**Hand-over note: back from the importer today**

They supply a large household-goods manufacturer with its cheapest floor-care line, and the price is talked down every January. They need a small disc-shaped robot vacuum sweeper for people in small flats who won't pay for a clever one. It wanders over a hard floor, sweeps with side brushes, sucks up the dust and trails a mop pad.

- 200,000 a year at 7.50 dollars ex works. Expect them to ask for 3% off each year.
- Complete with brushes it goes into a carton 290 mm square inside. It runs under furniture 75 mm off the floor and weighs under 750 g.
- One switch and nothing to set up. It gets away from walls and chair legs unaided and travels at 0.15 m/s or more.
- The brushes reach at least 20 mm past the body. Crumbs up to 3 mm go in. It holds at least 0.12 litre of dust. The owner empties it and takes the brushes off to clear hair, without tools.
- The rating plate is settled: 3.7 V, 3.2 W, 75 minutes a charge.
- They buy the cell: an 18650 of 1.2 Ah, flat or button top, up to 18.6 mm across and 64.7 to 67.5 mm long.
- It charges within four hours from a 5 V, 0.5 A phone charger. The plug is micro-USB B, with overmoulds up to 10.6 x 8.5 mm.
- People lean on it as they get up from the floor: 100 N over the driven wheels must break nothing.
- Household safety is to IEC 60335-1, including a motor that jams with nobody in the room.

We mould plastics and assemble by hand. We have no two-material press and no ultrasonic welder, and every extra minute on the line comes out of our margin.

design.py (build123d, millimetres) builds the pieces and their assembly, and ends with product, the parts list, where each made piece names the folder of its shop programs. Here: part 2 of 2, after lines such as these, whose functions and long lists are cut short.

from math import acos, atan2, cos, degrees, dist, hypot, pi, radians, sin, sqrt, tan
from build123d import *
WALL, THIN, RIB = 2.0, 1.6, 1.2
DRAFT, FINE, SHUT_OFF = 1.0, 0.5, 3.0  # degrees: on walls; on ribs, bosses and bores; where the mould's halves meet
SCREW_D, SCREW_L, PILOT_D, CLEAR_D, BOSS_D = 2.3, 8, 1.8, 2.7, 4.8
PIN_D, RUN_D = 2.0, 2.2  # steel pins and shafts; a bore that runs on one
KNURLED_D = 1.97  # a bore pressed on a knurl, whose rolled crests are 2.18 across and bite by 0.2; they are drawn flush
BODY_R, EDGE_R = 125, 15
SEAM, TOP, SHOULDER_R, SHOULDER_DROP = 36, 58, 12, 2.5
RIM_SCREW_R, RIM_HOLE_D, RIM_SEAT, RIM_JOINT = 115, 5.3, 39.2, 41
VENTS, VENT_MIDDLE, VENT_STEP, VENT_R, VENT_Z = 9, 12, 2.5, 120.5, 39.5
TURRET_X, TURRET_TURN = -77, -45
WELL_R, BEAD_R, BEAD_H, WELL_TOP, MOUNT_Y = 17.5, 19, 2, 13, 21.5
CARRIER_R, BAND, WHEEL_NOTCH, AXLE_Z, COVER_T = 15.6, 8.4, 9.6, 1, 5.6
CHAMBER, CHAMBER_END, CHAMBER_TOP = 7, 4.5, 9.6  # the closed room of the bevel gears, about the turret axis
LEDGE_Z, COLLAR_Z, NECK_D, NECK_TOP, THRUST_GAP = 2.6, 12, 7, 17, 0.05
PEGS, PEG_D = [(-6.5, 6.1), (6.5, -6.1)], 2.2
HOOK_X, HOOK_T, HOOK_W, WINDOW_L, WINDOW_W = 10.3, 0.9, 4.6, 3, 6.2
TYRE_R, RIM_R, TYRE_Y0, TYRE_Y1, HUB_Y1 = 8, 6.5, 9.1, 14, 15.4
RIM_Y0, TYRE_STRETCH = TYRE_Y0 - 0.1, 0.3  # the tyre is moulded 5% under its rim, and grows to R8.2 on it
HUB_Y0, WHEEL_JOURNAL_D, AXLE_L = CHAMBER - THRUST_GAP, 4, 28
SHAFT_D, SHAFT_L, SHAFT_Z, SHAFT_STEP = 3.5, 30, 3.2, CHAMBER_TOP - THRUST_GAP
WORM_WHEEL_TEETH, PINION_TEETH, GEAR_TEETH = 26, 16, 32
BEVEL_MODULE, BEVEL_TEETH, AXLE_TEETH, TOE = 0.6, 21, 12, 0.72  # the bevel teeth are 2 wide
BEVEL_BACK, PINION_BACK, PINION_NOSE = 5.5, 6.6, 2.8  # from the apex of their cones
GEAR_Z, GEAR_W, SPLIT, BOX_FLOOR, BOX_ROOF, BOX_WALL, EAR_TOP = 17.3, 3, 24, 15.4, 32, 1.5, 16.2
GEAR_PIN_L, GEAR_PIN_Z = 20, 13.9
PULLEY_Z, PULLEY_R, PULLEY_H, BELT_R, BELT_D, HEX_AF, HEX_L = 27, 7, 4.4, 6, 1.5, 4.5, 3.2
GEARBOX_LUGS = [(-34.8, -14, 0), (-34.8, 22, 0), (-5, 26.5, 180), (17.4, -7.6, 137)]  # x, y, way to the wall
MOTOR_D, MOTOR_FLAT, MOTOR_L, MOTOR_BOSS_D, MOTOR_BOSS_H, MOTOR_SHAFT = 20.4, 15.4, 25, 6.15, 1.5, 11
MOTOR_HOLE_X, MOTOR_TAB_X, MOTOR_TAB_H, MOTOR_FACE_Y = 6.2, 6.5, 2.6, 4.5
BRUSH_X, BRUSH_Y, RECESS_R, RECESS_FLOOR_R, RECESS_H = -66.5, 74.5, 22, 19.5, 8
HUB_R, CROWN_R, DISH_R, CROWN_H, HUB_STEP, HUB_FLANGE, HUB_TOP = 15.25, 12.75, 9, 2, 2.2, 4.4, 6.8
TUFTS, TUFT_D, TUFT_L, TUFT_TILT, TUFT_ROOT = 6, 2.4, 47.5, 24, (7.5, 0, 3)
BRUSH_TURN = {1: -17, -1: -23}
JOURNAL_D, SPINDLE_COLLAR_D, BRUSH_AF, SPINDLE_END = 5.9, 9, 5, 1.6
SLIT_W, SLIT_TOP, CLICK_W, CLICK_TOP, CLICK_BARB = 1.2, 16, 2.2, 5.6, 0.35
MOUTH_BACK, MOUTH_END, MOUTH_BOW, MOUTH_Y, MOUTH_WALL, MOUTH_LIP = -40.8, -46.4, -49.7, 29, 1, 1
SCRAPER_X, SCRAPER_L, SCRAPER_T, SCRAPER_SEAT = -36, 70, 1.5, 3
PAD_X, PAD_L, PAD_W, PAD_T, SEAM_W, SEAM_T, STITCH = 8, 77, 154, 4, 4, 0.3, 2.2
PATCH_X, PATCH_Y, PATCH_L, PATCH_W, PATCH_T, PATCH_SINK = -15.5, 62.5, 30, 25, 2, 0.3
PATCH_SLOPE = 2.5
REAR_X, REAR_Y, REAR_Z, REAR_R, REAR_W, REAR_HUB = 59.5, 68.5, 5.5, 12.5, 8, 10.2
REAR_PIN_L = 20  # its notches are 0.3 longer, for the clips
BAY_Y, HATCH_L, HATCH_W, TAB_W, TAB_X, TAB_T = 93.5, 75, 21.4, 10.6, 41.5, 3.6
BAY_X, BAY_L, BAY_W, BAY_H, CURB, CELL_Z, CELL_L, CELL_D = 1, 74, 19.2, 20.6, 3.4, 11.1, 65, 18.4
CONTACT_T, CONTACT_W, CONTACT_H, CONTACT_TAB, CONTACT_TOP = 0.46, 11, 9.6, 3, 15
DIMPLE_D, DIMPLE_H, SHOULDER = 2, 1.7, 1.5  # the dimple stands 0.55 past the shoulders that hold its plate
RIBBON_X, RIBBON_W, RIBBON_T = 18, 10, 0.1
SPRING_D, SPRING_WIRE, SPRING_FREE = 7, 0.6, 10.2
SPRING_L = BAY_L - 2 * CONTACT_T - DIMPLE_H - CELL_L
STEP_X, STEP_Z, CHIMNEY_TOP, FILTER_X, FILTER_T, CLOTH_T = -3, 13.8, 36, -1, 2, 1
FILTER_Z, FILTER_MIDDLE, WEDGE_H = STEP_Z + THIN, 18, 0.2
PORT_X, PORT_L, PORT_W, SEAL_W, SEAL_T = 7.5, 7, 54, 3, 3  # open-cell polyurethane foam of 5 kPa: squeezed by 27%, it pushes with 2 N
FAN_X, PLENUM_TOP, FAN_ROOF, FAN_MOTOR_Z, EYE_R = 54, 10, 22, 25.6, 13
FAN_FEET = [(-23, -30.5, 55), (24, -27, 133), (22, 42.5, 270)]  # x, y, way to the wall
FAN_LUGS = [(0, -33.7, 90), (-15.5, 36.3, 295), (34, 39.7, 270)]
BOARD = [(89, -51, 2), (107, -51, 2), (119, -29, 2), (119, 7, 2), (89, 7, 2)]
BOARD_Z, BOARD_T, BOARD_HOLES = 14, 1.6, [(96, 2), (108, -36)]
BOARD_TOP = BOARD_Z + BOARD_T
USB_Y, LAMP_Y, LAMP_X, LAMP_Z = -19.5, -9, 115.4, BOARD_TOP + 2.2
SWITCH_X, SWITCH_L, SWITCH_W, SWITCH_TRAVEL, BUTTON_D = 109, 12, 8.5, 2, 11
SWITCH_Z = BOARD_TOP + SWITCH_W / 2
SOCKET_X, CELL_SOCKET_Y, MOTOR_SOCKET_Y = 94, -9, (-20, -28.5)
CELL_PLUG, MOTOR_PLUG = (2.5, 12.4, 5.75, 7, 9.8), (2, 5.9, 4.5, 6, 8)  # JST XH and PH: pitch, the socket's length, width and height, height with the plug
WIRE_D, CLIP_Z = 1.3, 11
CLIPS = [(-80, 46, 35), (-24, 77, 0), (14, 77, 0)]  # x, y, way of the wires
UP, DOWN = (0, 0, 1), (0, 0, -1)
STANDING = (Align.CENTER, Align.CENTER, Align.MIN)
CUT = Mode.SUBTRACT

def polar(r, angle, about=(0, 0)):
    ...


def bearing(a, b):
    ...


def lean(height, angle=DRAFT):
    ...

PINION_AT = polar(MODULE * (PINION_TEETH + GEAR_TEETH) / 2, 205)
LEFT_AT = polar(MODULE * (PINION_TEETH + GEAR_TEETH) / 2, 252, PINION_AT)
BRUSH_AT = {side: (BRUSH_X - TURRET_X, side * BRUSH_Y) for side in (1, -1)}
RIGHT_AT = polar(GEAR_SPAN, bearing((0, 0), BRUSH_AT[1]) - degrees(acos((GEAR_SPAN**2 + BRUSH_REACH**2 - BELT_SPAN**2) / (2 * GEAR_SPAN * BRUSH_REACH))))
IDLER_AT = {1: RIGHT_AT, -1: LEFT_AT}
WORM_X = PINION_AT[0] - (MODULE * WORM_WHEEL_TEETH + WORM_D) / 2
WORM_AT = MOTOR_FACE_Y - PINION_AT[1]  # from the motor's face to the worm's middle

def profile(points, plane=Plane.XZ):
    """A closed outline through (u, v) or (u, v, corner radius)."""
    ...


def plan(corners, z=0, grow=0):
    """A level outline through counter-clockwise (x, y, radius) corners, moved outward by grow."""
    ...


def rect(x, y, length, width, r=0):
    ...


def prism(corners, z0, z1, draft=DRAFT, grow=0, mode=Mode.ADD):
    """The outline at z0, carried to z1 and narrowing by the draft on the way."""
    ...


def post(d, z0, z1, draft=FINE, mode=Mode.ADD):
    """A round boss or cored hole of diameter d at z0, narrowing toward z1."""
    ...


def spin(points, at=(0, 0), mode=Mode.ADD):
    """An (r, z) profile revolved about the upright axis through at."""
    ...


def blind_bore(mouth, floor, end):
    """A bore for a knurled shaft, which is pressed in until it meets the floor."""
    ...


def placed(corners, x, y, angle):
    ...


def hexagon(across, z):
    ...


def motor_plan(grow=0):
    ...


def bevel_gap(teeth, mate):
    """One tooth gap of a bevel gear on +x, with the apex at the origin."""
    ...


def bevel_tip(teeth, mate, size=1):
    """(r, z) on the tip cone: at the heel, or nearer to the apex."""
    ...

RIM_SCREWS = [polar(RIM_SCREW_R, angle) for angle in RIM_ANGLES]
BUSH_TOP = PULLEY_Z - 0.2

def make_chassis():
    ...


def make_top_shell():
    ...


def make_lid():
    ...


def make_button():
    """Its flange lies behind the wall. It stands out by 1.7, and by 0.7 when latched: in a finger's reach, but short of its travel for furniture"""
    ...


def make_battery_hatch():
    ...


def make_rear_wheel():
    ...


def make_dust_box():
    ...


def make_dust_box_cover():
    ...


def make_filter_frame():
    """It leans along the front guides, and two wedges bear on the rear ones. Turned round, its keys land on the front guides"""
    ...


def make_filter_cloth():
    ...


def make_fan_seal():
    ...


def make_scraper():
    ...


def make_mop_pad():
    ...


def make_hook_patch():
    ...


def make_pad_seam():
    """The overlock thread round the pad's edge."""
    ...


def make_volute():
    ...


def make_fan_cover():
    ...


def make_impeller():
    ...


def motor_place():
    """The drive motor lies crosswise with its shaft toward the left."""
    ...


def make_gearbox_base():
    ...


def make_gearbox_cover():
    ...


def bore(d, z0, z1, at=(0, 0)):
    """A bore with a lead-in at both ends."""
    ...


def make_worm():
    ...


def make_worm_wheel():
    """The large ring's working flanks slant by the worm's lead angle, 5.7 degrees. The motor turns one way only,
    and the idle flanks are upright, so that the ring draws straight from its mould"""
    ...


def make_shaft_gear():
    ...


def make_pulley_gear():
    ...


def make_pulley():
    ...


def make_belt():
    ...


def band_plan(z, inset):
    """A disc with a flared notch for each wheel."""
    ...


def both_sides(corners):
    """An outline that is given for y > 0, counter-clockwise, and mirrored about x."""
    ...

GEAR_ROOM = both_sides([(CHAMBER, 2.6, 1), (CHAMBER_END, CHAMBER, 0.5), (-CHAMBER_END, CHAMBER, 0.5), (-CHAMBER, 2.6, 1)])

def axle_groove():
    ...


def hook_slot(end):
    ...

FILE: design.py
def make_turret_carrier():
    roof, neck, peg, tip = CHAMBER_TOP + BOX_WALL, NECK_D / 2, PEG_D / 2, AXLE_Z - COVER_T + 1.2
    hollow = both_sides([(14.1, 2.4, 3), (12.3, CHAMBER, 0.8), (6.1, CHAMBER, 0.5), (CHAMBER + 1.4, 3, 1)])
    with BuildPart() as carrier:
        loft([band_plan(AXLE_Z, 0), band_plan(roof, 0.1)], ruled=True)
        spin([(0, roof), (neck + 1.6, roof), (neck + 1.5, COLLAR_Z), (neck, COLLAR_Z), (neck - 0.05, NECK_TOP - 0.4), (neck - 0.4, NECK_TOP), (0, NECK_TOP)])
        prism(GEAR_ROOM, AXLE_Z, CHAMBER_TOP, FINE, mode=CUT)
        bore(SHAFT_D + 0.2, CHAMBER_TOP, NECK_TOP)
        axle_groove()
        for end in (1, -1):
            prism(placed(hollow, 0, 0, 90 - 90 * end), roof, LEDGE_Z, FINE, mode=CUT)
            prism(hook_slot(end), AXLE_Z, LEDGE_Z, 0, mode=CUT)
        for at in PEGS:
            spin([(0, tip), (peg - 0.4, tip), (peg - 0.05, tip + 0.4), (peg, AXLE_Z), (0, AXLE_Z)], at)
    return carrier.part


def turret_window(end):
    return rect(end * (HOOK_X - WINDOW_L / 2), 0, WINDOW_L, WINDOW_W)


def make_turret_cover():
    bottom, floor, barb = AXLE_Z - COVER_T, AXLE_Z - COVER_T + 1.1, LEDGE_Z + 0.05
    inner = HOOK_X - WINDOW_L - 0.1
    hollow = [(13.9, 2.4, 3), (12.1, CHAMBER, 0.8), (5.9, CHAMBER, 0.5), (inner, 3.6, 1),
              (inner, -3.6, 0.4), (9, -4.4, 0.6), (9, -CHAMBER, 0.6), (12.1, -CHAMBER, 0.8), (13.9, -2.4, 3)]  # it passes by the peg's boss
    with BuildPart() as hook:
        extrude(profile([(HOOK_X + HOOK_T + 0.2, floor), (HOOK_X, floor), (HOOK_X - 0.05, barb), (HOOK_X - 0.6, barb), (HOOK_X - 0.6, barb + 0.35),
                         (HOOK_X + 0.2, barb + 1.45), (HOOK_X + HOOK_T - 0.05, barb + 1.45)]), HOOK_W, both=True)
        prism(rect(HOOK_X, 0, 6, HOOK_W), floor, barb + 2, mode=Mode.INTERSECT)
    with BuildPart() as cover:
        loft([band_plan(bottom, 0.4), band_plan(bottom + 0.4, 0), band_plan(AXLE_Z, 0.06)], ruled=True)
        prism(rect(0, 0, 2 * CHAMBER_END, 2 * CHAMBER, 0.4), AXLE_Z, floor, FINE, mode=CUT)
        for end in (1, -1):
            prism(placed(hollow, 0, 0, 90 - 90 * end), AXLE_Z, floor, FINE, mode=CUT)
            prism(turret_window(end), floor, bottom, -DRAFT, mode=CUT)
        with PolarLocations(0, 2):
            add(hook.part)
        axle_groove()
        for at in PEGS:
            bore(PEG_D + 0.1, bottom, AXLE_Z, at)
    return cover.part


def make_bevel_gear():
    """Pressed to the shaft's lower shoulder; the teeth push its hub against the carrier's roof, which sets the mesh"""
    toe, heel = bevel_tip(BEVEL_TEETH, AXLE_TEETH, TOE), bevel_tip(BEVEL_TEETH, AXLE_TEETH)
    low, high, web = SHAFT_Z - AXLE_Z, SHAFT_STEP - AXLE_Z, toe[1] + 1
    with BuildPart() as gear:
        spin([(0, low), (2.4, low), (2.45, web), (toe[0] - 0.55, web), toe, heel, (heel[0], BEVEL_BACK), (2.9, BEVEL_BACK), (2.85, high), (0, high)])
        with PolarLocations(0, BEVEL_TEETH, 90 + 180 / BEVEL_TEETH):
            add(bevel_gap(BEVEL_TEETH, AXLE_TEETH), mode=CUT)
        bore(KNURLED_D, low, high)
    return gear.part


def make_bevel_pinion():
    """The wheel's hub pushes it to its place on the axle; the teeth push its back against the carrier's wall"""
    toe, heel = bevel_tip(AXLE_TEETH, BEVEL_TEETH, TOE), bevel_tip(AXLE_TEETH, BEVEL_TEETH)
    with BuildPart() as pinion:
        spin([(0, PINION_NOSE), (1.8, PINION_NOSE), (1.8, toe[1]), toe, heel, (heel[0], PINION_BACK), (2.8, PINION_BACK), (2.8, HUB_Y0), (0, HUB_Y0)])
        with PolarLocations(0, AXLE_TEETH, -90):
            add(bevel_gap(AXLE_TEETH, BEVEL_TEETH), mode=CUT)
        bore(KNURLED_D, PINION_NOSE, HUB_Y0)
    return pinion.part


def make_plain_wheel():
    """Journal, shoulder, rim and stepped dome of a drive wheel, with the outside toward +z."""
    middle, journal, shoulder, web = (TYRE_Y0 + TYRE_Y1) / 2, WHEEL_JOURNAL_D / 2, BAND + 0.2, TYRE_Y1 - 0.5
    ridge = [(RIM_R, middle - 0.5), (RIM_R + 0.2, middle - 0.2), (RIM_R + 0.2, middle + 0.2), (RIM_R, middle + 0.5)]  # keeps the tyre on
    dome = [(RIM_R + 0.6, TYRE_Y1 + 0.6, 0.4), (4.6, HUB_Y1 - 0.45), (4.4, HUB_Y1 - 0.25), (2.2, HUB_Y1, 8), (0, HUB_Y1)]
    with BuildPart() as wheel:
        spin([(0, HUB_Y0), (journal, HUB_Y0), (journal, shoulder), (2.7, shoulder), (2.75, web), (RIM_R - 1.5, web), (RIM_R - 1.45, RIM_Y0), (RIM_R, RIM_Y0),
              *ridge, (RIM_R, TYRE_Y1), (RIM_R + 0.6, TYRE_Y1), *dome])
        blind_bore(HUB_Y0, AXLE_L / 2, HUB_Y1)
    return wheel.part


def make_tyre():
    """The tread is highest toward the outside, where its grip holds the turret's heading best."""
    inner = RIM_R - TYRE_STRETCH
    with BuildPart() as tyre:
        spin([(inner, TYRE_Y0), (TYRE_R - 0.4, TYRE_Y0, 0.5), (TYRE_R, TYRE_Y1 - 2.6, 6), (TYRE_R, TYRE_Y1, 0.8), (inner, TYRE_Y1)])
    return tyre.part


def pin(length):
    with BuildPart() as rod:
        Cylinder(PIN_D / 2, length, align=STANDING)
        chamfer(rod.edges().filter_by(GeomType.CIRCLE), 0.2)
    return rod.part


def make_drive_axle():  # knurled under both wheels and the pinion
    return pin(AXLE_L)


def make_gear_pin():  # knurled at its foot
    return pin(GEAR_PIN_L)


SHAFT_SHOULDERS = (SHAFT_STEP - SHAFT_Z, GEAR_Z - SHAFT_Z)


def make_turret_shaft():
    """The gears are pressed over its knurled ends to the two shoulders, which leave it 0.35 of float in the carrier"""
    with BuildPart() as shaft:
        add(pin(SHAFT_L))
        post(SHAFT_D, *SHAFT_SHOULDERS, 0)
    return shaft.part


# Side brushes

def make_brush_spindle():
    collar, top, tip = RECESS_H - 0.2, PULLEY_Z + HEX_L, SPINDLE_END + 0.2
    foot, crest, back = BRUSH_AF / 2 - 0.1, BRUSH_AF / 2 + CLICK_BARB, CLICK_TOP - 0.05 - CLICK_BARB
    barb = [(foot, HUB_FLANGE - 0.1), (crest, back - 0.2), (crest, back), (foot, back + crest - foot)]  # a long lead-in, and a back at 45 degrees
    with BuildPart() as spindle:
        extrude(hexagon(BRUSH_AF - 0.1, tip + 0.4), HUB_TOP - tip - 0.4, dir=UP)
        loft([hexagon(BRUSH_AF - 0.5, tip), hexagon(BRUSH_AF - 0.1, tip + 0.4)], ruled=True)
        for side in (1, -1):
            extrude(profile([(side * y, z) for y, z in barb], Plane.YZ), CLICK_W / 2 - 0.2, both=True)
        post(SPINDLE_COLLAR_D, HUB_TOP, collar, 0)
        post(JOURNAL_D, collar, PULLEY_Z)
        extrude(hexagon(HEX_AF + 0.04, PULLEY_Z), HEX_L, dir=UP)
        post(2.7, SPINDLE_END, top - SCREW_L - 1.6, mode=CUT)
        post(PILOT_D + 0.06, top, top - SCREW_L - 0.4, mode=CUT)
        prism(rect(0, 0, 2 * SPINDLE_COLLAR_D, SLIT_W), 0, SLIT_TOP, 0, mode=CUT)  # two prongs spring the barbs into the hub's windows
    return spindle.part


def tuft_place(n):
    return Rot(0, 0, n * 360 / TUFTS) * Location(TUFT_ROOT, (0, 90 + TUFT_TILT, 0))


def hub_blank():
    """The hub as moulded, before the tufting machine drills it."""
    step, back = HUB_STEP, HUB_FLANGE
    with BuildPart() as hub:
        spin([(0, 0), (DISH_R, 0), (CROWN_R - 1.8, -CROWN_H), (CROWN_R - 0.1, -CROWN_H, 0.4), (CROWN_R + 0.1, step), (HUB_R - 0.1, step, 0.5), (HUB_R, back),
              (HUB_R - 0.8, back), (HUB_R - 1, HUB_TOP), (0, HUB_TOP)])
        with BuildPart(mode=Mode.PRIVATE) as hollow:
            spin([(4.2, THIN), (CROWN_R - 1.6, THIN), (CROWN_R - 1.5, step + THIN), (HUB_R - 2.5, step + THIN), (HUB_R - 2.4, HUB_TOP), (4.1, HUB_TOP)])
            for n in range(TUFTS):
                prism(placed(rect(10, 0, 7.6, 4.3), 0, 0, n * 360 / TUFTS), 1, HUB_TOP - 1.3, mode=CUT)
        add(hollow.part, mode=CUT)
        extrude(hexagon(BRUSH_AF, SPINDLE_END), HUB_TOP, dir=UP, mode=CUT)
        loft([hexagon(BRUSH_AF, HUB_TOP - 0.4), hexagon(BRUSH_AF + 0.8, HUB_TOP)], ruled=True, mode=CUT)
        prism(rect(0, 0, CLICK_W, 2 * HUB_R + 2), HUB_FLANGE, CLICK_TOP, 0, mode=CUT)  # windows for the barbs, cored through the skirt
        post(2.5, 0, SPINDLE_END, 0, CUT)
    return hub.part


def make_brush_hub():
    with BuildPart() as hub:
        add(hub_blank())
        with Locations(*[tuft_place(n) for n in range(TUFTS)]):
            Cylinder(TUFT_D / 2 + 0.05, 10, align=STANDING, mode=CUT)
    return hub.part


def make_tuft():
    neck, pitch, flare = 20, 0.85, 2.7
    spots = [(i * pitch * sqrt(3) / 2, (j + i / 2) * pitch) for i in range(-2, 3) for j in range(-2, 3) if abs(i + j) < 3]
    with BuildPart() as tuft:
        spin([(0, 0), (TUFT_D / 2, 0), (TUFT_D / 2, 9), (2.15, neck), (0, neck)])
        for n, (x, y) in enumerate(spots):
            with BuildSketch(Plane.XY.offset(neck)), Locations((x, y)):
                Circle(0.38)
            extrude(amount=TUFT_L - neck - n % 3 * 0.4, dir=(0, y * (flare - 1) + x * 0.45, TUFT_L - neck))
    return tuft.part


# Electrics and bought parts

CONTACT_EDGE = CONTACT_W / 2 - 0.5
CONTACT_BARBS = [corner for y in (-3.8, 0.4)
                 for corner in ((CONTACT_EDGE, y, 0), (CONTACT_W / 2, y, 0), (CONTACT_W / 2, y + 0.8, 0), (CONTACT_EDGE, y + 2.4, 0))]
CONTACT_HALF = [(CONTACT_EDGE, -CONTACT_H / 2, 0.4), *CONTACT_BARBS, (CONTACT_EDGE, CONTACT_H / 2, 0.8), (CONTACT_TAB / 2, CONTACT_H / 2, 0.3),
                (CONTACT_TAB / 2, CONTACT_TOP, 1)]
CONTACT = CONTACT_HALF + [(-x, y, r) for x, y, r in CONTACT_HALF[::-1]]
CONTACT_EYE, CONTACT_EYE_D = CONTACT_TOP - 1.7, 1.5


def make_cell_contact():
    with BuildPart() as contact:
        extrude(plan(CONTACT), CONTACT_T, dir=UP)
        post(DIMPLE_D, CONTACT_T + DIMPLE_H, CONTACT_T, -45)
        post(DIMPLE_D, DIMPLE_H, 0, -45, CUT)
        with Locations((0, CONTACT_EYE)):
            post(CONTACT_EYE_D, 0, CONTACT_T, 0, CUT)
    return contact.part


def make_contact_spring():
    with BuildPart() as spring:
        post(SPRING_D, 0, SPRING_L, 0)
        post(SPRING_D - 2 * SPRING_WIRE, 0, SPRING_L, 0, CUT)
    return spring.part


def make_cell():
    r, can = CELL_D / 2, CELL_L - 1.2
    with BuildPart() as cell:
        spin([(0, 0), (r - 0.4, 0), (r, 0.5), (r, can - 0.5), (r - 0.4, can), (3.3, can), (3.3, CELL_L), (0, CELL_L)])
    return cell.part


def make_cell_ribbon():
    """Stuck to one wall of the bay, it runs behind the cell, and its tail lies under the hatch: a pull lifts the cell out."""
    r, tail = BAY_W / 2 - lean(CELL_Z, FINE) - RIBBON_T / 2, THIN + RIBBON_T / 2
    with BuildPart() as ribbon:
        with BuildLine(Plane.YZ):
            Line((-r, CURB), (-r, CELL_Z))
            CenterArc((0, CELL_Z), r, 180, -180)
            FilletPolyline((r, CELL_Z), (r, tail), (2 - r, tail), radius=2)
        with BuildSketch(Plane.XY.offset(CURB)), Locations((0, -r)):
            Rectangle(RIBBON_W, RIBBON_T)
        sweep()
    return ribbon.part


def make_thermistor():
    with BuildPart() as bead:
        spin([(0, 0), (1.5, 0, 0.6), (1.5, 3, 1), (0, 3)])
    return bead.part


def make_motor():
    with BuildPart() as motor:
        extrude(motor_plan(), -MOTOR_L)
        post(MOTOR_BOSS_D, -MOTOR_L - MOTOR_BOSS_H, MOTOR_BOSS_H, 0)
        post(PIN_D + 0.06, -MOTOR_L - 0.5, MOTOR_BOSS_H, 0, CUT)
        post(12.6, -MOTOR_L + 4, -4, 0, CUT)
        for x in (1, -1):
            prism(rect(x * MOTOR_TAB_X, 0, 2, 0.3), -MOTOR_L, -MOTOR_L - MOTOR_TAB_H, 0)
            with Locations((x * MOTOR_HOLE_X, 0)):
                post(2, 0, -2.5, 0, CUT)
    return motor.part


def make_rotor():
    with BuildPart() as rotor:
        post(PIN_D, -MOTOR_L - 0.4, MOTOR_SHAFT, 0)
        post(12, -MOTOR_L + 4.1, -4.1, 0)
        for angle in range(0, 360, 30):  # straight knurl
            prism(placed([(0.87, 0, 0), (1.1, -0.23, 0), (1.1, 0.23, 0)], 0, 0, angle), MOTOR_SHAFT - 6, MOTOR_SHAFT, 0, mode=CUT)
    return rotor.part


def make_motor_capacitor():
    """A ceramic disc whose legs reach the motor's terminals, in the motor's coordinates."""
    y, z = 5.4, -MOTOR_L - 1.4
    with BuildPart() as capacitor:
        with Locations((0, y, z)):
            Cylinder(2.2, 2)
        fillet(capacitor.edges().filter_by(GeomType.CIRCLE), 0.7)
        for side in (1, -1):
            with BuildLine() as leg:
                FilletPolyline((side * 1.5, y, z), (side * MOTOR_TAB_X, y, z), (side * MOTOR_TAB_X, 0.15, z), radius=2)
            with BuildSketch(Plane.YZ.offset(side * 1.5)), Locations((y, z)):
                Circle(0.25)
            sweep(path=leg.line)
    return capacitor.part


def make_board():
    with BuildPart() as board:
        extrude(plan(BOARD), BOARD_T, dir=UP)
        with Locations(*BOARD_HOLES):
            Hole(CLEAR_D / 2)
    return board.part


def make_switch():
    """The case of the latching switch; its plunger points along +z."""
    with BuildPart() as switch:
        Box(SWITCH_W, SWITCH_W, SWITCH_L)
        prism(rect(0, 0, 5.2, 5.2), -SWITCH_TRAVEL, 5, 0, mode=CUT)
        prism(rect(0, 0, 3.2, 3.2), 0, SWITCH_L, 0, mode=CUT)
    return switch.part


PLUNGER_TIP = 13


def make_plunger():
    with BuildPart() as plunger:
        prism(rect(0, 0, 5, 5), 0, 5, 0)
        prism(rect(0, 0, 3, 3), 5, PLUNGER_TIP, 0)
    return plunger.part


def make_lamp():
    """A 3 mm LED that looks along +z, with its legs bent down to the board at +x."""
    with BuildPart() as lamp:
        spin([(0, 3.8), (1.9, 3.8), (1.9, 4.8), (1.5, 4.8), (1.5, 9.1, 1.4), (0, 9.1)])
        for y in (1.27, -1.27):
            leg = [(-0.25, 3.9), (-0.25, -0.25), (LAMP_Z - BOARD_TOP, -0.25), (LAMP_Z - BOARD_TOP, 0.25), (0.25, 0.25), (0.25, 3.9)]
            extrude(profile(leg, Plane.XZ.offset(y)), 0.25, both=True)
    return lamp.part


def make_socket(pitch, length, width, height, mated):
    with BuildPart() as socket:
        prism(rect(0.55, 0, width, length), 0, height, 0)
        prism(rect(0.55, 0, width - 1.1, length - 1.1), 1.5, height, 0, mode=CUT)
        prism(rect(0.75 - width / 2, 0, 2, length - 4.5), 2, height, 0, mode=CUT)  # keyway
    return socket.part


def make_plug(pitch, length, width, height, mated):
    with BuildPart() as plug:
        prism(rect(0.55, 0, width - 1.06, length - 1.06), 1.5, height + 0.2, 0)
        prism(rect(0.55, 0, width, length - 0.1), height + 0.2, mated, 0)
        prism(rect(0.95 - width / 2, 0, 0.8, length - 4.7), 2.2, height + 0.2, 0)  # key
    return plug.part


def make_screw():
    r = SCREW_D / 2
    with BuildPart() as screw:
        spin([(0, -SCREW_L), (0.25, -SCREW_L), (r, -SCREW_L + 1.84), (r, 0), (2.2, 0), (2.2, 1.1), (1.45, 1.9), (0, 1.9)])
        with PolarLocations(0, 2, 0, 180):
            add(prism(rect(0, 0, 2.4, 0.6), 1.9, 0.8, 8, mode=Mode.PRIVATE), mode=CUT)
    return screw.part


def make_motor_screw():
    with BuildPart() as screw:
        spin([(0, -4), (0.75, -4), (1, -3.76), (1, 0), (2, 0), (2, 0.72), (1.2, 1.6), (0, 1.6)])
        with PolarLocations(0, 2, 0, 180):
            add(prism(rect(0, 0, 2, 0.5), 1.6, 0.7, 8, mode=Mode.PRIVATE), mode=CUT)
    return screw.part


# Places

BODY = Location((0, 0, TOP), (180, 0, 0))
DRIVE = BODY * Pos(TURRET_X, 0)
TURRET = DRIVE * Rot(0, 0, TURRET_TURN)
FAN = BODY * Pos(FAN_X, 0)
DRIVE_MOTOR = DRIVE * motor_place()
FAN_MOTOR = FAN * Location((0, 0, FAN_MOTOR_Z), (180, 0, 0))
SWITCH = BODY * Location((SWITCH_X, 0, SWITCH_Z), (0, 90, 0))
BRUSH = {side: BODY * Location((BRUSH_X, side * BRUSH_Y, 0), (0, 0, BRUSH_TURN[side])) for side in (1, -1)}
REAR = {side: BODY * Location((REAR_X, side * REAR_Y, REAR_Z), (90, 0, 0)) for side in (1, -1)}
WHEEL = {side: TURRET * Location((0, 0, AXLE_Z), (-90 * side, 0, 0)) for side in (1, -1)}
CONTACTS = {end: BODY * Plane((BAY_X + end * BAY_L / 2, BAY_Y, CELL_Z), x_dir=(0, -end, 0), z_dir=(-end, 0, 0)).location for end in (1, -1)}
FILTER = BODY * Location((FILTER_X, 0, FILTER_Z), (0, -FINE, 0))
MOP = BODY * Location((PATCH_X + PATCH_L / 2, 0, PATCH_SINK), (0, PATCH_SLOPE, 0)) * Pos(-PATCH_X - PATCH_L / 2, 0, -PATCH_T)
CELL_SOCKET = BODY * Location((SOCKET_X, CELL_SOCKET_Y, BOARD_TOP), (0, 0, 180))
FLIP = Rot(180, 0, 0)


def meshed(turn, teeth, at, mate_teeth, mate_at):
    """The turn of a gear that meshes with one whose own turn is given."""
    way = bearing(at, mate_at)
    return way + 180 + 180 / mate_teeth - (turn - way) * teeth / mate_teeth


def point(place, x=0, y=0, z=0):
    return [round(v, 3) for v in (place * Pos(x, y, z)).position]


def way(place, x, y, z):
    return [round(v, 5) for v in ((place * Pos(x, y, z)).position - place.position).normalized()]


def wire(colour, *points):
    """A lead through points of the body."""
    ahead = [Vector(b) - Vector(a) for a, b in zip(points, points[1:])]
    ways = [ahead[0], *[a.normalized() + b.normalized() for a, b in zip(ahead, ahead[1:])], ahead[-1]]
    return {"d": WIRE_D, "finish": f"{colour} plastic", "through": [["frame", point(BODY, *p), way(BODY, *w)] for p, w in zip(points, ways)]}


if __name__ == "__main__":
    pinion_turn = 180  # a tooth of the worm wheel points at the worm
    shaft_turn = meshed(pinion_turn, PINION_TEETH, PINION_AT, GEAR_TEETH, (0, 0))
    idler = {1: DRIVE * Location((*RIGHT_AT, 0), (0, 0, meshed(shaft_turn, GEAR_TEETH, (0, 0), GEAR_TEETH, RIGHT_AT))),
             -1: DRIVE * Location((*LEFT_AT, 0), (0, 0, meshed(pinion_turn, PINION_TEETH, PINION_AT, GEAR_TEETH, LEFT_AT)))}
    sides = (1, -1)
    pad = MOP * Pos(PAD_X, 0, -PAD_T)
    motor, rotor, capacitor, screw = make_motor(), make_rotor(), make_motor_capacitor(), make_screw()
    pulley, pulley_gear, gear_pin, belt = make_pulley(), make_pulley_gear(), make_gear_pin(), make_belt()
    spindle, hub, tuft, tyre, rear_wheel = make_brush_spindle(), make_brush_hub(), make_tuft(), make_tyre(), make_rear_wheel()
    contact, patch, socket, plug = make_cell_contact(), make_hook_patch(), make_socket(*MOTOR_PLUG), make_plug(*MOTOR_PLUG)
    wheel, rear_pin, motor_screw = make_plain_wheel(), pin(REAR_PIN_L), make_motor_screw()
    screws = {
        "mount": [DRIVE * Pos(0, side * MOUNT_Y, EAR_TOP) for side in sides],
        "pulley": [BRUSH[side] * Pos(0, 0, PULLEY_Z + PULLEY_H) for side in sides],
        "gearbox": [DRIVE * Pos(x, y, SPLIT + THIN) for x, y, _ in GEARBOX_LUGS],
        "board": [BODY * Pos(x, y, BOARD_TOP) for x, y in BOARD_HOLES],
        "fan cover": [FAN * Pos(x, y, FAN_ROOF + THIN) for x, y, _ in FAN_LUGS],
        "fan": [FAN * Pos(x, y, PLENUM_TOP + THIN) for x, y, _ in FAN_FEET],
        "rim": [BODY * Pos(*at, RIM_SEAT) * FLIP for at in RIM_SCREWS],
        "hatch": [BODY * Pos(TAB_X, BAY_Y, TAB_T - THIN) * FLIP],
    }

    assembly = Compound(children=[
        BODY * make_chassis(),  # Chassis-1
        BODY * make_top_shell(),  # Top shell-1
        BODY * make_lid(),  # Lid-1
        BODY * Pos(0, BAY_Y) * make_battery_hatch(),  # Battery hatch-1
        BODY * make_dust_box(),  # Dust box-1
        BODY * make_dust_box_cover(),  # Dust box cover-1
        FILTER * make_filter_frame(),  # Filter frame-1
        FILTER * Location((-FILTER_T / 2, 0, FILTER_MIDDLE), (0, -90, 0)) * make_filter_cloth(),  # Filter cloth-1
        BODY * Pos(PORT_X, 0, PLENUM_TOP + THIN) * make_fan_seal(),  # Fan seal-1
        FAN * make_volute(),  # Volute-1
        FAN * make_fan_cover(),  # Fan cover-1
        FAN * make_impeller(),  # Impeller-1
        FAN_MOTOR * motor,  # Fan motor-1
        FAN_MOTOR * rotor,  # Fan rotor-1
        *[FAN_MOTOR * Pos(side * MOTOR_HOLE_X, 0, WALL) * motor_screw for side in sides],  # Motor screw
        DRIVE_MOTOR * motor,  # Drive motor-1
        DRIVE_MOTOR * rotor,  # Drive rotor-1
        *[place * capacitor for place in (DRIVE_MOTOR, FAN_MOTOR)],  # Motor capacitor
        DRIVE * make_gearbox_base(),  # Gearbox base-1
        DRIVE * make_gearbox_cover(),  # Gearbox cover-1
        DRIVE_MOTOR * Pos(0, 0, WORM_AT) * make_worm(),  # Worm-1
        DRIVE * Location((*PINION_AT, 0), (0, 0, pinion_turn)) * make_worm_wheel(),  # Worm wheel-1
        DRIVE * Rot(0, 0, shaft_turn) * make_shaft_gear(),  # Shaft gear-1
        *[idler[side] * pulley_gear for side in sides],  # Pulley gear
        *[DRIVE * Pos(*at, GEAR_PIN_Z) * gear_pin for at in (PINION_AT, RIGHT_AT, LEFT_AT)],  # Gear pin
        *[place[side] * Pos(0, 0, PULLEY_Z) * pulley for place in (idler, BRUSH) for side in sides],  # Pulley
        *[DRIVE * Location((*IDLER_AT[side], PULLEY_Z + PULLEY_H / 2), (0, 0, bearing(IDLER_AT[side], BRUSH_AT[side]))) * belt for side in sides],  # Belt
        TURRET * make_turret_carrier(),  # Turret carrier-1
        TURRET * make_turret_cover(),  # Turret cover-1
        TURRET * Pos(0, 0, SHAFT_Z) * make_turret_shaft(),  # Turret shaft-1
        TURRET * Pos(0, 0, AXLE_Z) * make_bevel_gear(),  # Bevel gear-1
        WHEEL[1] * Pos(0, 0, -AXLE_L / 2) * make_drive_axle(),  # Drive axle-1
        WHEEL[1] * make_bevel_pinion(),  # Bevel pinion-1
        *[WHEEL[side] * wheel for side in sides],  # Plain wheel
        *[WHEEL[side] * tyre for side in sides],  # Tyre
        *[BRUSH[side] * spindle for side in sides],  # Brush spindle
        *[BRUSH[side] * hub for side in sides],  # Brush hub
        *[BRUSH[side] * tuft_place(n) * tuft for side in sides for n in range(TUFTS)],  # Tuft
        *[REAR[side] * rear_wheel for side in sides],  # Rear wheel
        *[REAR[side] * Pos(0, 0, -REAR_PIN_L / 2) * rear_pin for side in sides],  # Wheel pin
        BODY * Pos(SCRAPER_X, 0) * make_scraper(),  # Scraper-1
        *[MOP * Pos(PATCH_X, side * PATCH_Y) * patch for side in sides],  # Hook patch
        pad * make_mop_pad(),  # Mop pad-1
        pad * make_pad_seam(),  # Pad seam-1
        *[CONTACTS[end] * contact for end in sides],  # Cell contact
        CONTACTS[-1] * Pos(0, 0, CONTACT_T) * make_contact_spring(),  # Contact spring-1
        CONTACTS[-1] * Pos(0, 0, CONTACT_T + SPRING_L) * make_cell(),  # Cell-1
        BODY * Pos(RIBBON_X, BAY_Y) * make_cell_ribbon(),  # Cell ribbon-1
        BODY * Pos(0, BAY_Y, CELL_Z + CELL_D / 2 + 0.1) * make_thermistor(),  # Thermistor-1
        BODY * Pos(0, 0, BOARD_Z) * make_board(),  # Board-1
        SWITCH * make_switch(),  # Power switch-1
        SWITCH * make_plunger(),  # Switch plunger-1
        SWITCH * Pos(0, 0, PLUNGER_TIP - 3) * make_button(),  # Button-1
        BODY * Location((LAMP_X, LAMP_Y, LAMP_Z), (0, 90, 0)) * make_lamp(),  # Charge lamp-1
        CELL_SOCKET * make_socket(*CELL_PLUG),  # Cell socket-1
        CELL_SOCKET * make_plug(*CELL_PLUG),  # Cell plug-1
        *[BODY * Pos(SOCKET_X, y, BOARD_TOP) * socket for y in MOTOR_SOCKET_Y],  # Motor socket
        *[BODY * Pos(SOCKET_X, y, BOARD_TOP) * plug for y in MOTOR_SOCKET_Y],  # Motor plug
        *[place * screw for places in screws.values() for place in places],  # Screw
    ])

    numbers = iter(range(1, 100))
    screwed = {job: [f"Screw-{next(numbers)}" for _ in places] for job, places in screws.items()}
    tufts = {1: [f"Tuft-{n + 1}" for n in range(TUFTS)], -1: [f"Tuft-{n + 1 + TUFTS}" for n in range(TUFTS)]}
    inside, outside = way(BODY, *UP), way(BODY, *DOWN)
    axle, rearward = way(TURRET, 0, 1, 0), way(BODY, 1, 0, 0)
    white, black, pale = "#f2f2f4 plastic", "#141416 plastic", "#dcdcd8 plastic"
    drive_motor = "brushed DC motor 130 size with knurled shaft, 3.7 V 1.7 W, 1.3 mN m at 7000 rpm"
    fan_motor = "brushed DC motor 130 size with knurled shaft, 3.7 V 2.3 W, 1.2 mN m at 11000 rpm"
    switch = "latching push switch DPDT 30 V 2 A, right angle, with its spring"
    reduction = WORM_WHEEL_TEETH * GEAR_TEETH / PINION_TEETH

    def made(name, material, finish, **more):
        return {name: {"folder": name.lower().replace(" ", "_"), "material": material, "finish": finish, **more}}

    def hinge(name, on, at, axis, **more):
        return {"name": name, "type": "hinge", "on": on, "moves": name, "at": at, "axis": axis, **more}

    def put(copies, side=inside, travel=60):
        return {"put": [copies] if isinstance(copies, str) else copies, "from": side, "travel": travel}

    def work(swivel, run):
        """The state after the turret shaft has spent these degrees on swivelling the turret and on rolling the wheels."""
        trail = -run * BEVEL_TEETH / AXLE_TEETH * TYRE_R / REAR_R
        return {"move": {"drive rotor": (swivel + run) * reduction, "turret": run, "fan": 10 * (swivel + run),
                         "right rear wheel": trail, "left rear wheel": trail}, "steady": True}

    # Leads, in the body's coordinates
    tab_top, bay_top = CELL_Z + CONTACT_TOP, BAY_H + THIN
    plus_x, minus_x = (BAY_X + end * (BAY_L / 2 - 0.2) for end in sides)
    motor_x, motor_end = TURRET_X + WORM_X, MOTOR_FACE_Y + MOTOR_L + MOTOR_TAB_H
    fan_tab = FAN_MOTOR_Z + MOTOR_L + 1.8

    def into_plug(y, height, kind=MOTOR_PLUG):
        plug_top = BOARD_TOP + kind[-1]
        bow = height - plug_top - 1
        return [*[(SOCKET_X - bow + u, y, height - bow + v) for u, v in (polar(bow, angle) for angle in (90, 60, 30, 5))], (SOCKET_X, y, plug_top)]

    def from_bay(k):
        y, z = CELL_SOCKET_Y + (1.5 - k) * CELL_PLUG[0], 31 + 1.5 * k  # the four leads lie one above the other
        return [(50, 80, z), (66, 50, z), (75, y + 12, z), *into_plug(y, z, CELL_PLUG)]

    def from_drive(k):
        z = CLIP_Z + k * (WIRE_D + 0.1)
        clips = [(*polar(step, way, (x, y)), z) for x, y, way in CLIPS for step in (-3, 3)]
        x, y = motor_x + (2 * k - 1) * MOTOR_TAB_X, MOTOR_SOCKET_Y[0] - 1 + 2 * k
        return [(x, motor_end, SPLIT), (x, motor_end + 4, SPLIT - 0.5), (x + 3, 43, 17 + k), *clips[:2], (-62, 58, z + 3), (-46, 70, z + 2), *clips[2:],
                (30, 66, 18 + 2 * k), (42, 50, 27 + 2 * k), (64, 26, 36 + 2 * k), (73, y + 10, 37 + 2 * k), *into_plug(y, 37 + 2 * k)]

    def from_fan(k):
        x, y = FAN_X + (1 - 2 * k) * MOTOR_TAB_X, MOTOR_SOCKET_Y[1] - 1 + 2 * k
        return [(x, 0.15, fan_tab), (x, 3, fan_tab), (x + 4, 12 + 6 * k, fan_tab - 1), (71 + 2 * k, 10 + 3 * k, 48),
                (70 + 2 * k, y + 10, 43 + 2 * k), *into_plug(y, 41 + 2 * k)]

    product = {
        "name": "disc robot vacuum sweeper",
        "yearly": 200000,
        "pieces": {
            **made("Chassis", "ABS", white),
            **made("Top shell", "ABS", white),
            **made("Lid", "ABS", white),
            **made("Battery hatch", "ABS", black),
            **made("Button", "ABS", black),
            **made("Dust box", "ABS", black),
            **made("Dust box cover", "ABS", black),
            **made("Filter frame", "ABS", black),
            **made("Filter cloth", "felt", "white felt"),
            **made("Fan seal", "foam", "dark grey foam"),
            **made("Volute", "ABS", black),
            **made("Fan cover", "ABS", black),
            **made("Impeller", "ABS", "grey plastic"),
            **made("Gearbox base", "ABS", black),
            **made("Gearbox cover", "ABS", black),
            **made("Worm", "acetal (POM)", white),
            **made("Worm wheel", "PA6", white),
            **made("Shaft gear", "acetal (POM)", white),
            **made("Pulley gear", "acetal (POM)", white),
            **made("Pulley", "acetal (POM)", white),
            **made("Turret carrier", "acetal (POM)", black),
            **made("Turret cover", "acetal (POM)", black),
            **made("Turret shaft", "cold-heading steel C10C", "nickel"),
            **made("Drive axle", "bolt steel 23MnB4", "nickel"),
            **made("Gear pin", "cold-heading steel C10C", "nickel"),
            **made("Bevel gear", "acetal (POM)", white),
            **made("Bevel pinion", "PA6", white),
            **made("Plain wheel", "PA6", pale),
            **made("Tyre", "TPE", pale),
            **made("Brush spindle", "acetal (POM)", black),
            **made("Brush hub", "ABS", black),
            **made("Rear wheel", "PP", black),
            **made("Scraper", "silicone", "#d4dce2 plastic"),
            **made("Mop pad", "fabric", "#22bbe6 fabric"),
            **made("Hook patch", "fabric", "white fabric"),
            **made("Cell contact", "steel DC01", "nickel"),
            **made("Contact spring", "spring steel", "nickel"),
            **made("Board", "FR4", "green plastic"),
            "Pad seam": {"bought": "polyester overlock thread", "material": "fabric", "finish": "#9fd6f0 fabric", "grams": 1},
            "Tuft": {"bought": "nylon bristle filament 0.2 x 48, in a bundle", "material": "PA6", "finish": black, "grams": 0.2, "flexible": True},
            "Belt": {"bought": "round rubber drive belt 1.5 x 46 inside", "material": "rubber NBR", "finish": "black rubber", "grams": 0.3},
            "Drive motor": {"bought": drive_motor, "finish": "zinc steel", "grams": 13},
            "Drive rotor": {"bought": drive_motor, "finish": "steel", "grams": 5},
            "Fan motor": {"bought": fan_motor, "finish": "zinc steel", "grams": 13,
                          "threads": [{"male": False, "d": 2, "pitch": 0.4, "from": [x, 0, 0], "to": [x, 0, -2.5]} for x in (MOTOR_HOLE_X, -MOTOR_HOLE_X)]},
            "Fan rotor": {"bought": fan_motor, "finish": "steel", "grams": 5},
            "Motor capacitor": {"bought": "ceramic disc capacitor 100 nF 50 V", "finish": "#c8782c plastic", "grams": 0.1},
            "Cell": {"bought": "CELL 18650, Li-ion 3.7 V 1.2 Ah", "finish": "#2468d0 plastic", "grams": 40},
            "Cell ribbon": {"bought": "polyester pull ribbon 10 x 65, one end self-adhesive", "material": "fabric", "finish": "red fabric", "grams": 0.1},
            "Thermistor": {"bought": "NTC thermistor 10 k, epoxy bead", "finish": black, "grams": 0.1},
            "Power switch": {"bought": switch, "finish": "grey plastic", "grams": 1.2},
            "Switch plunger": {"bought": switch, "finish": "#2a8fd8 plastic", "grams": 0.3},
            "Charge lamp": {"bought": "LED 3 mm red 2 V 5 mA, right angle", "finish": "red plastic", "grams": 0.1},
            "Cell socket": {"bought": "JST XH socket B4B-XH-A, 3 A", "material": "PA6", "finish": white, "grams": 0.4},
            "Cell plug": {"bought": "JST XH plug XHP-4, 3 A", "material": "PA6", "finish": white, "grams": 0.3},
            "Motor socket": {"bought": "JST PH socket B2B-PH-K, 2 A", "material": "PA6", "finish": white, "grams": 0.2},
            "Motor plug": {"bought": "JST PH plug PHR-2, 2 A", "material": "PA6", "finish": white, "grams": 0.1},
            "Wheel pin": {"bought": f"ISO2338 2x{REAR_PIN_L}"},
            "Screw": {"bought": f"TAPPING {SCREW_D}x{SCREW_L}"},
            "Motor screw": {"bought": "ISO7045 M2x4"},  # ordered with a nylon locking patch
        },
        "bodies": {
            "frame": ["Chassis-1"],
            "turret": ["Turret carrier-1", "Turret cover-1"],
            "drive wheels": ["Drive axle-1", "Bevel pinion-1", "Plain wheel-1", "Plain wheel-2", "Tyre-1", "Tyre-2"],
            "turret shaft": ["Turret shaft-1", "Bevel gear-1", "Shaft gear-1"],
            "worm wheel": ["Worm wheel-1"],
            "drive rotor": ["Drive rotor-1", "Worm-1"],
            "right pulley gear": ["Pulley gear-1", "Pulley-1"],
            "left pulley gear": ["Pulley gear-2", "Pulley-2"],
            "right brush": ["Brush spindle-1", "Brush hub-1", "Pulley-3", screwed["pulley"][0], *tufts[1]],
            "left brush": ["Brush spindle-2", "Brush hub-2", "Pulley-4", screwed["pulley"][1], *tufts[-1]],
            "fan": ["Fan rotor-1", "Impeller-1"],
            "right rear wheel": ["Rear wheel-1"],
            "left rear wheel": ["Rear wheel-2"],
            "button": ["Switch plunger-1", "Button-1"],
        },
        "joins": [
            # Lid, cover and brushes click on and are pulled off by hand over ramps: about 35, 12 and 25 N
            ["Lid-1", "Top shell-1", "snap"],
            ["Dust box cover-1", "Dust box-1", "snap"],
            ["Filter cloth-1", "Filter frame-1", "glue"],
            ["Fan seal-1", "Volute-1", "glue"],
            ["Impeller-1", "Fan rotor-1", "press"],
            ["Worm-1", "Drive rotor-1", "press"],
            ["Motor capacitor-1", "Drive motor-1", "solder"],
            ["Motor capacitor-2", "Fan motor-1", "solder"],
            *[[f"Gear pin-{n}", "Gearbox base-1", "press"] for n in (1, 2, 3)],
            ["Turret cover-1", "Turret carrier-1", "snap"],
            ["Bevel gear-1", "Turret shaft-1", "press"],
            ["Shaft gear-1", "Turret shaft-1", "press"],
            ["Bevel pinion-1", "Drive axle-1", "press"],
            *[join for n, side in ((1, 1), (2, -1)) for join in (
                [f"Plain wheel-{n}", "Drive axle-1", "press"],
                [f"Tyre-{n}", f"Plain wheel-{n}", "press"],  # stretched over a ridge on the rim
                [f"Pulley-{n}", f"Pulley gear-{n}", "press"],  # the hexagon drives it, and the cover's boss keeps it on
                [f"Pulley-{n + 2}", f"Brush spindle-{n}", "press"],  # on a hexagon, which takes the torque off the screw
                [f"Brush hub-{n}", f"Brush spindle-{n}", "snap"],
                *[[name, f"Brush hub-{n}", "glue"] for name in tufts[side]],
                [f"Wheel pin-{n}", "Chassis-1", "snap"],
                [f"Hook patch-{n}", "Chassis-1", "glue"],
                ["Mop pad-1", f"Hook patch-{n}", "linked"],  # hook and loop: the tape's hooks catch the loops of the pad's back
                [f"Cell contact-{n}", "Chassis-1", "press"],  # barbed; a rigid plate, backed by the bay's end wall
                [f"Motor socket-{n}", "Board-1", "solder"],
                [f"Motor plug-{n}", f"Motor socket-{n}", "press"])],
            ["Pad seam-1", "Mop pad-1", "sew"],
            ["Scraper-1", "Chassis-1", "press"],
            ["Contact spring-1", "Cell contact-2", "solder"],
            ["Thermistor-1", "Chassis-1", "glue"],
            ["Cell ribbon-1", "Chassis-1", "glue"],
            ["Button-1", "Switch plunger-1", "press"],  # and captive behind the wall
            *[[name, "Board-1", "solder"] for name in ("Power switch-1", "Charge lamp-1", "Cell socket-1")],
            ["Cell plug-1", "Cell socket-1", "press"],  # all three plugs hold by their own friction lock
        ],
        "joints": [
            hinge("turret shaft", "frame", point(DRIVE, z=BOX_ROOF - 2), inside),
            # Turret and wheels are the two outputs of a differential. The turret swivels on its shaft and is measured from it:
            # while it holds its heading the wheels roll, and when they are blocked the shaft carries it round.
            # Its neck and collar run in the gearbox base, and which output moves is set by the floor's grip
            hinge("turret", "turret shaft", point(DRIVE, z=NECK_TOP - 2), inside),
            hinge("drive wheels", "turret", point(TURRET, z=AXLE_Z), axle),
            hinge("worm wheel", "frame", point(DRIVE, *PINION_AT, SPLIT), inside),
            hinge("drive rotor", "frame", point(DRIVE_MOTOR), way(BODY, 0, 1, 0)),
            *[joint for name, side in (("right", 1), ("left", -1)) for joint in (
                hinge(f"{name} pulley gear", "frame", point(idler[side], z=SPLIT), inside),
                hinge(f"{name} brush", "frame", point(BRUSH[side], z=(RECESS_H + BUSH_TOP) / 2), inside),
                hinge(f"{name} rear wheel", "frame", point(REAR[side]), way(BODY, 0, 1, 0)))],
            hinge("fan", "frame", point(FAN_MOTOR), outside),
            {"name": "button", "type": "slide", "on": "frame", "moves": "button", "at": point(SWITCH), "axis": way(SWITCH, *DOWN),
             "range": [0, SWITCH_TRAVEL], "holds_by": ["Switch plunger-1", "Power switch-1"]},
        ],
        "stops": [{"joint": "button", "at": end, "between": ["Switch plunger-1", "Power switch-1"]} for end in (0, SWITCH_TRAVEL)],
        "couples": [
            {"follows": "worm wheel", "drive": "drive rotor", "ratio": 1 / WORM_WHEEL_TEETH, "between": ["Worm wheel-1", "Worm-1"]},
            {"follows": "turret shaft", "drive": "worm wheel", "ratio": -PINION_TEETH / GEAR_TEETH, "between": ["Shaft gear-1", "Worm wheel-1"]},
            {"follows": "drive wheels", "drive": "turret", "ratio": BEVEL_TEETH / AXLE_TEETH, "between": ["Bevel pinion-1", "Bevel gear-1"]},
            {"follows": "right pulley gear", "drive": "turret shaft", "ratio": -1, "between": ["Pulley gear-1", "Shaft gear-1"]},
            {"follows": "left pulley gear", "drive": "worm wheel", "ratio": -PINION_TEETH / GEAR_TEETH, "between": ["Pulley gear-2", "Worm wheel-1"]},
            {"follows": "right brush", "drive": "right pulley gear", "between": ["Pulley-3", "Pulley-1"], "belt": "Belt-1"},
            {"follows": "left brush", "drive": "left pulley gear", "between": ["Pulley-4", "Pulley-2"], "belt": "Belt-2"},
        ],
        # One motor works turret, wheels and brushes. Its 52 : 1, at 40%, gives 27 mN m at 135 rpm. Each brush takes 3.5 mN m at that speed;
        # the other 20 swivel the turret, or give the wheels 11 mN m at 236 rpm, which is 1.4 N at 0.2 m/s.
        # Pad, scraper, brushes and rear wheels drag 0.4 N; at 1.15 N one tyre slips, and the turret swivels with 16 mN m.
        # Each belt pulls with 0.8 N a strand and wedges in its grooves: it carries 9 mN m new and 5.5 when relaxed, and slips on a caught brush.
        "drives": [
            {"joint": "drive rotor", "by": ["Drive motor-1", "Drive rotor-1"], "rated": 0.0013, "peak": 0.0035, "speed": 42000},
            {"joint": "fan", "by": ["Fan motor-1", "Fan rotor-1"], "rated": 0.0012, "peak": 0.005, "speed": 66000},
        ],
        "springs": [{"copy": "Contact spring-1", "from": ["frame", point(CONTACTS[-1], z=CONTACT_T)],
                     "to": ["frame", point(CONTACTS[-1], z=CONTACT_T + SPRING_L)]}],
        # Rails: 5 V 0.5 A from the micro-USB socket to the TP4056 charger; 3.7 V from the 1.2 Ah cell, 0.9 A mean through a 2 A resettable fuse,
        # and 2.9 A for a moment as the motors start on a full cell. A MOSFET blocks a cell that is put in the wrong way round.
        # The AP9101C and two MOSFETs end the run at 2.8 V, and cut a short off from 3.4 A on; the thermistor stops the charge when the cell is hot.
        # The latching switch is the stop button: it feeds the drive motor (0.3 A, 0.45 A as the turret swivels, 1.1 A stalled) and the fan motor
        # (0.6 A, 1.9 A stalled) through a plug each. A MOSFET in their return opens within two seconds when either stalls, or when the charging
        # cable is in, and stays open until the switch has been off for three seconds.
        # The cell's leads are 22 AWG, the others 26 AWG, and none crosses a joint. There are no brakes, encoders or further sensors.
        "cables": [
            wire("red", (plus_x, BAY_Y, tab_top - 1), (plus_x + 5, BAY_Y - 1, tab_top), *from_bay(0)),
            wire("black", (minus_x, BAY_Y, tab_top - 1), (minus_x + 4, BAY_Y, tab_top - 1), (-10, BAY_Y - 8, bay_top + 2),
                 (30, BAY_Y - 8, bay_top + 6), *from_bay(1)),
            *[wire("yellow", (0, BAY_Y + 0.7 - 1.4 * k, bay_top + 0.8), (1.5, BAY_Y + 0.7 - 1.4 * k, bay_top + 6),
                   (10, BAY_Y - 1 - 2 * k, bay_top + 11 + 1.6 * k), (30, BAY_Y - 6, bay_top + 11 + 1.6 * k),
                   *from_bay(2 + k)) for k in (0, 1)],
            *[wire(colour, *route(k)) for route in (from_drive, from_fan) for k, colour in enumerate(("red", "black"))],
        ],
        "order": [
            # Every press ends on a shoulder or on the floor of its bore. The pinion is started on the axle, and the first wheel pushes it home.
            *[{"group": f"wheel {n}", "steps": [{"put": [f"Plain wheel-{n}"]}, put(f"Tyre-{n}", way(WHEEL[side], *DOWN), 15)]} for n, side in ((1, 1), (2, -1))],
            {"group": "axle", "steps": [
                {"put": ["Drive axle-1"]}, put("Bevel pinion-1", axle, 15), put("@wheel 1", axle, 15), put("@wheel 2", way(TURRET, 0, -1, 0), 15)]},
            {"group": "shaft", "steps": [{"put": ["Turret shaft-1"]}, put("Bevel gear-1", outside, 15)]},
            {"group": "turret", "steps": [{"put": ["Turret carrier-1"]}, put("@shaft", outside, 40)]},
            {"group": "drive motor", "steps": [
                {"put": ["Drive motor-1", "Drive rotor-1"]}, put("Worm-1", way(DRIVE_MOTOR, *UP), 20),
                put("Motor capacitor-1", way(DRIVE_MOTOR, 0, 1, 0), 20)]},
            # The shaft gear is pressed on while the turret is open, with the anvil under the shaft's foot.
            # The worm, all teeth, journals and the brushes' bushes get silicone grease; belts and tyres stay dry.
            {"group": "drive unit", "steps": [
                {"put": ["Gearbox base-1"]}, put(["Gear pin-1", "Gear pin-2", "Gear pin-3"]), put("@turret", outside), put("Shaft gear-1"),
                put("@axle", outside, 25), put("Turret cover-1", outside, 25),
                put("Pulley gear-1"), put("Pulley gear-2"), put("Worm wheel-1"), put("@drive motor"), put(["Pulley-1", "Pulley-2"])]},
            {"group": "impeller unit", "steps": [
                {"put": ["Fan cover-1"]}, put(["Fan motor-1", "Fan rotor-1"]), put(["Motor screw-1", "Motor screw-2"], outside), put("Impeller-1", outside),
                put("Motor capacitor-2", way(FAN_MOTOR, 0, 1, 0), 20)]},
            {"group": "fan unit", "steps": [{"put": ["Volute-1"]}, put("Fan seal-1"), put("@impeller unit"), put(screwed["fan cover"])]},
            {"group": "board", "steps": [
                {"put": ["Board-1"]}, put(["Power switch-1", "Switch plunger-1"]), put("Button-1", rearward, 20),
                put(["Charge lamp-1", "Cell socket-1", "Motor socket-1", "Motor socket-2"])]},
            {"group": "minus contact", "steps": [{"put": ["Cell contact-2"]}, put("Contact spring-1", rearward, 15)]},
            {"group": "filter", "steps": [{"put": ["Filter frame-1"]}, put("Filter cloth-1", way(BODY, -1, 0, 0), 15)]},
            {"group": "dust box", "steps": [{"put": ["Dust box-1"]}, put("@filter"), put("Dust box cover-1")]},
            {"group": "pad", "steps": [{"put": ["Mop pad-1"]}, {"put": ["Pad seam-1"], "in_place": "threaded"}]},
            *[group for n, side in ((1, 1), (2, -1)) for group in (
                {"group": f"rear wheel {n}", "steps": [{"put": [f"Rear wheel-{n}"]}, put(f"Wheel pin-{n}", way(BODY, 0, side, 0), 25)]},
                {"group": f"brush {n}", "steps": [{"put": [f"Brush hub-{n}"]},
                                                  *[put(name, way(BRUSH[side] * tuft_place(k), *UP), 20) for k, name in enumerate(tufts[side])]]})],
            {"put": ["Chassis-1"]},
            put("Cell contact-1", outside), put("@minus contact", outside), put("Thermistor-1"), put("Scraper-1", outside),
            put("@rear wheel 1", outside), put("@rear wheel 2", outside),
            put("@drive unit"), put(screwed["mount"]),
            put(["Brush spindle-1", "Brush spindle-2"], outside), put(["Pulley-3", "Pulley-4"]), put(screwed["pulley"]),
            {"put": ["Belt-1", "Belt-2"], "in_place": "wound"},  # endless, and stretched by 10% over their pulleys
            put("Gearbox cover-1"), put(screwed["gearbox"]),
            {"put": ["@board"], "path": [[-5, 0, 0], [60 * v for v in inside]]}, put(screwed["board"]),
            put("@fan unit"), put(screwed["fan"]),
            put(["Cell plug-1", "Motor plug-1", "Motor plug-2"]),
            put("Top shell-1"), put(screwed["rim"], outside),
            put("Cell-1", outside),
            {"put": ["Cell ribbon-1"], "in_place": "wound"},  # stuck on first; the cell draws it into the bay, and its tail is folded over
            {"put": ["Battery hatch-1"], "turn": {"at": point(BODY, -HATCH_L / 2, BAY_Y), "axis": way(BODY, 0, 1, 0), "angle": 25},
             "path": [[1.2, 0, 0.4], [30 * v for v in outside]]},
            put(screwed["hatch"], outside),
            put("@dust box", travel=70), put("Lid-1"),
            put(["Hook patch-1", "Hook patch-2"], outside), put("@pad", outside), put("@brush 1", outside), put("@brush 2", outside),
        ],
        "show": [
            {"move": {"button": SWITCH_TRAVEL}, "seconds": 0.3},
            {**work(swivel=180 + TURRET_TURN, run=0), "seconds": 0.5},
            {**work(swivel=180 + TURRET_TURN, run=720), "seconds": 2.4},
            {**work(swivel=480 + TURRET_TURN, run=720), "seconds": 1},
            {**work(swivel=480 + TURRET_TURN, run=1260), "seconds": 1.8},
        ],
        "spec": {"size": [2 * BODY_R, 2 * BODY_R, None], "grams": 650, "volts": 3.7, "watts": 3.2, "run_hours": 1.25,
                 "loads": [{"on": "Turret carrier-1", "newtons": 100, "way": inside}],  # the floor's push when a hand leans on the robot
                 "flows": [{"of": "air", "in": point(BODY, (MOUTH_BACK + MOUTH_BOW) / 2, 0, 1),
                            "out": point(BODY, *polar(VENT_R + 1.5, VENT_MIDDLE), VENT_Z + 3), "bore": 1.5}]},
    }
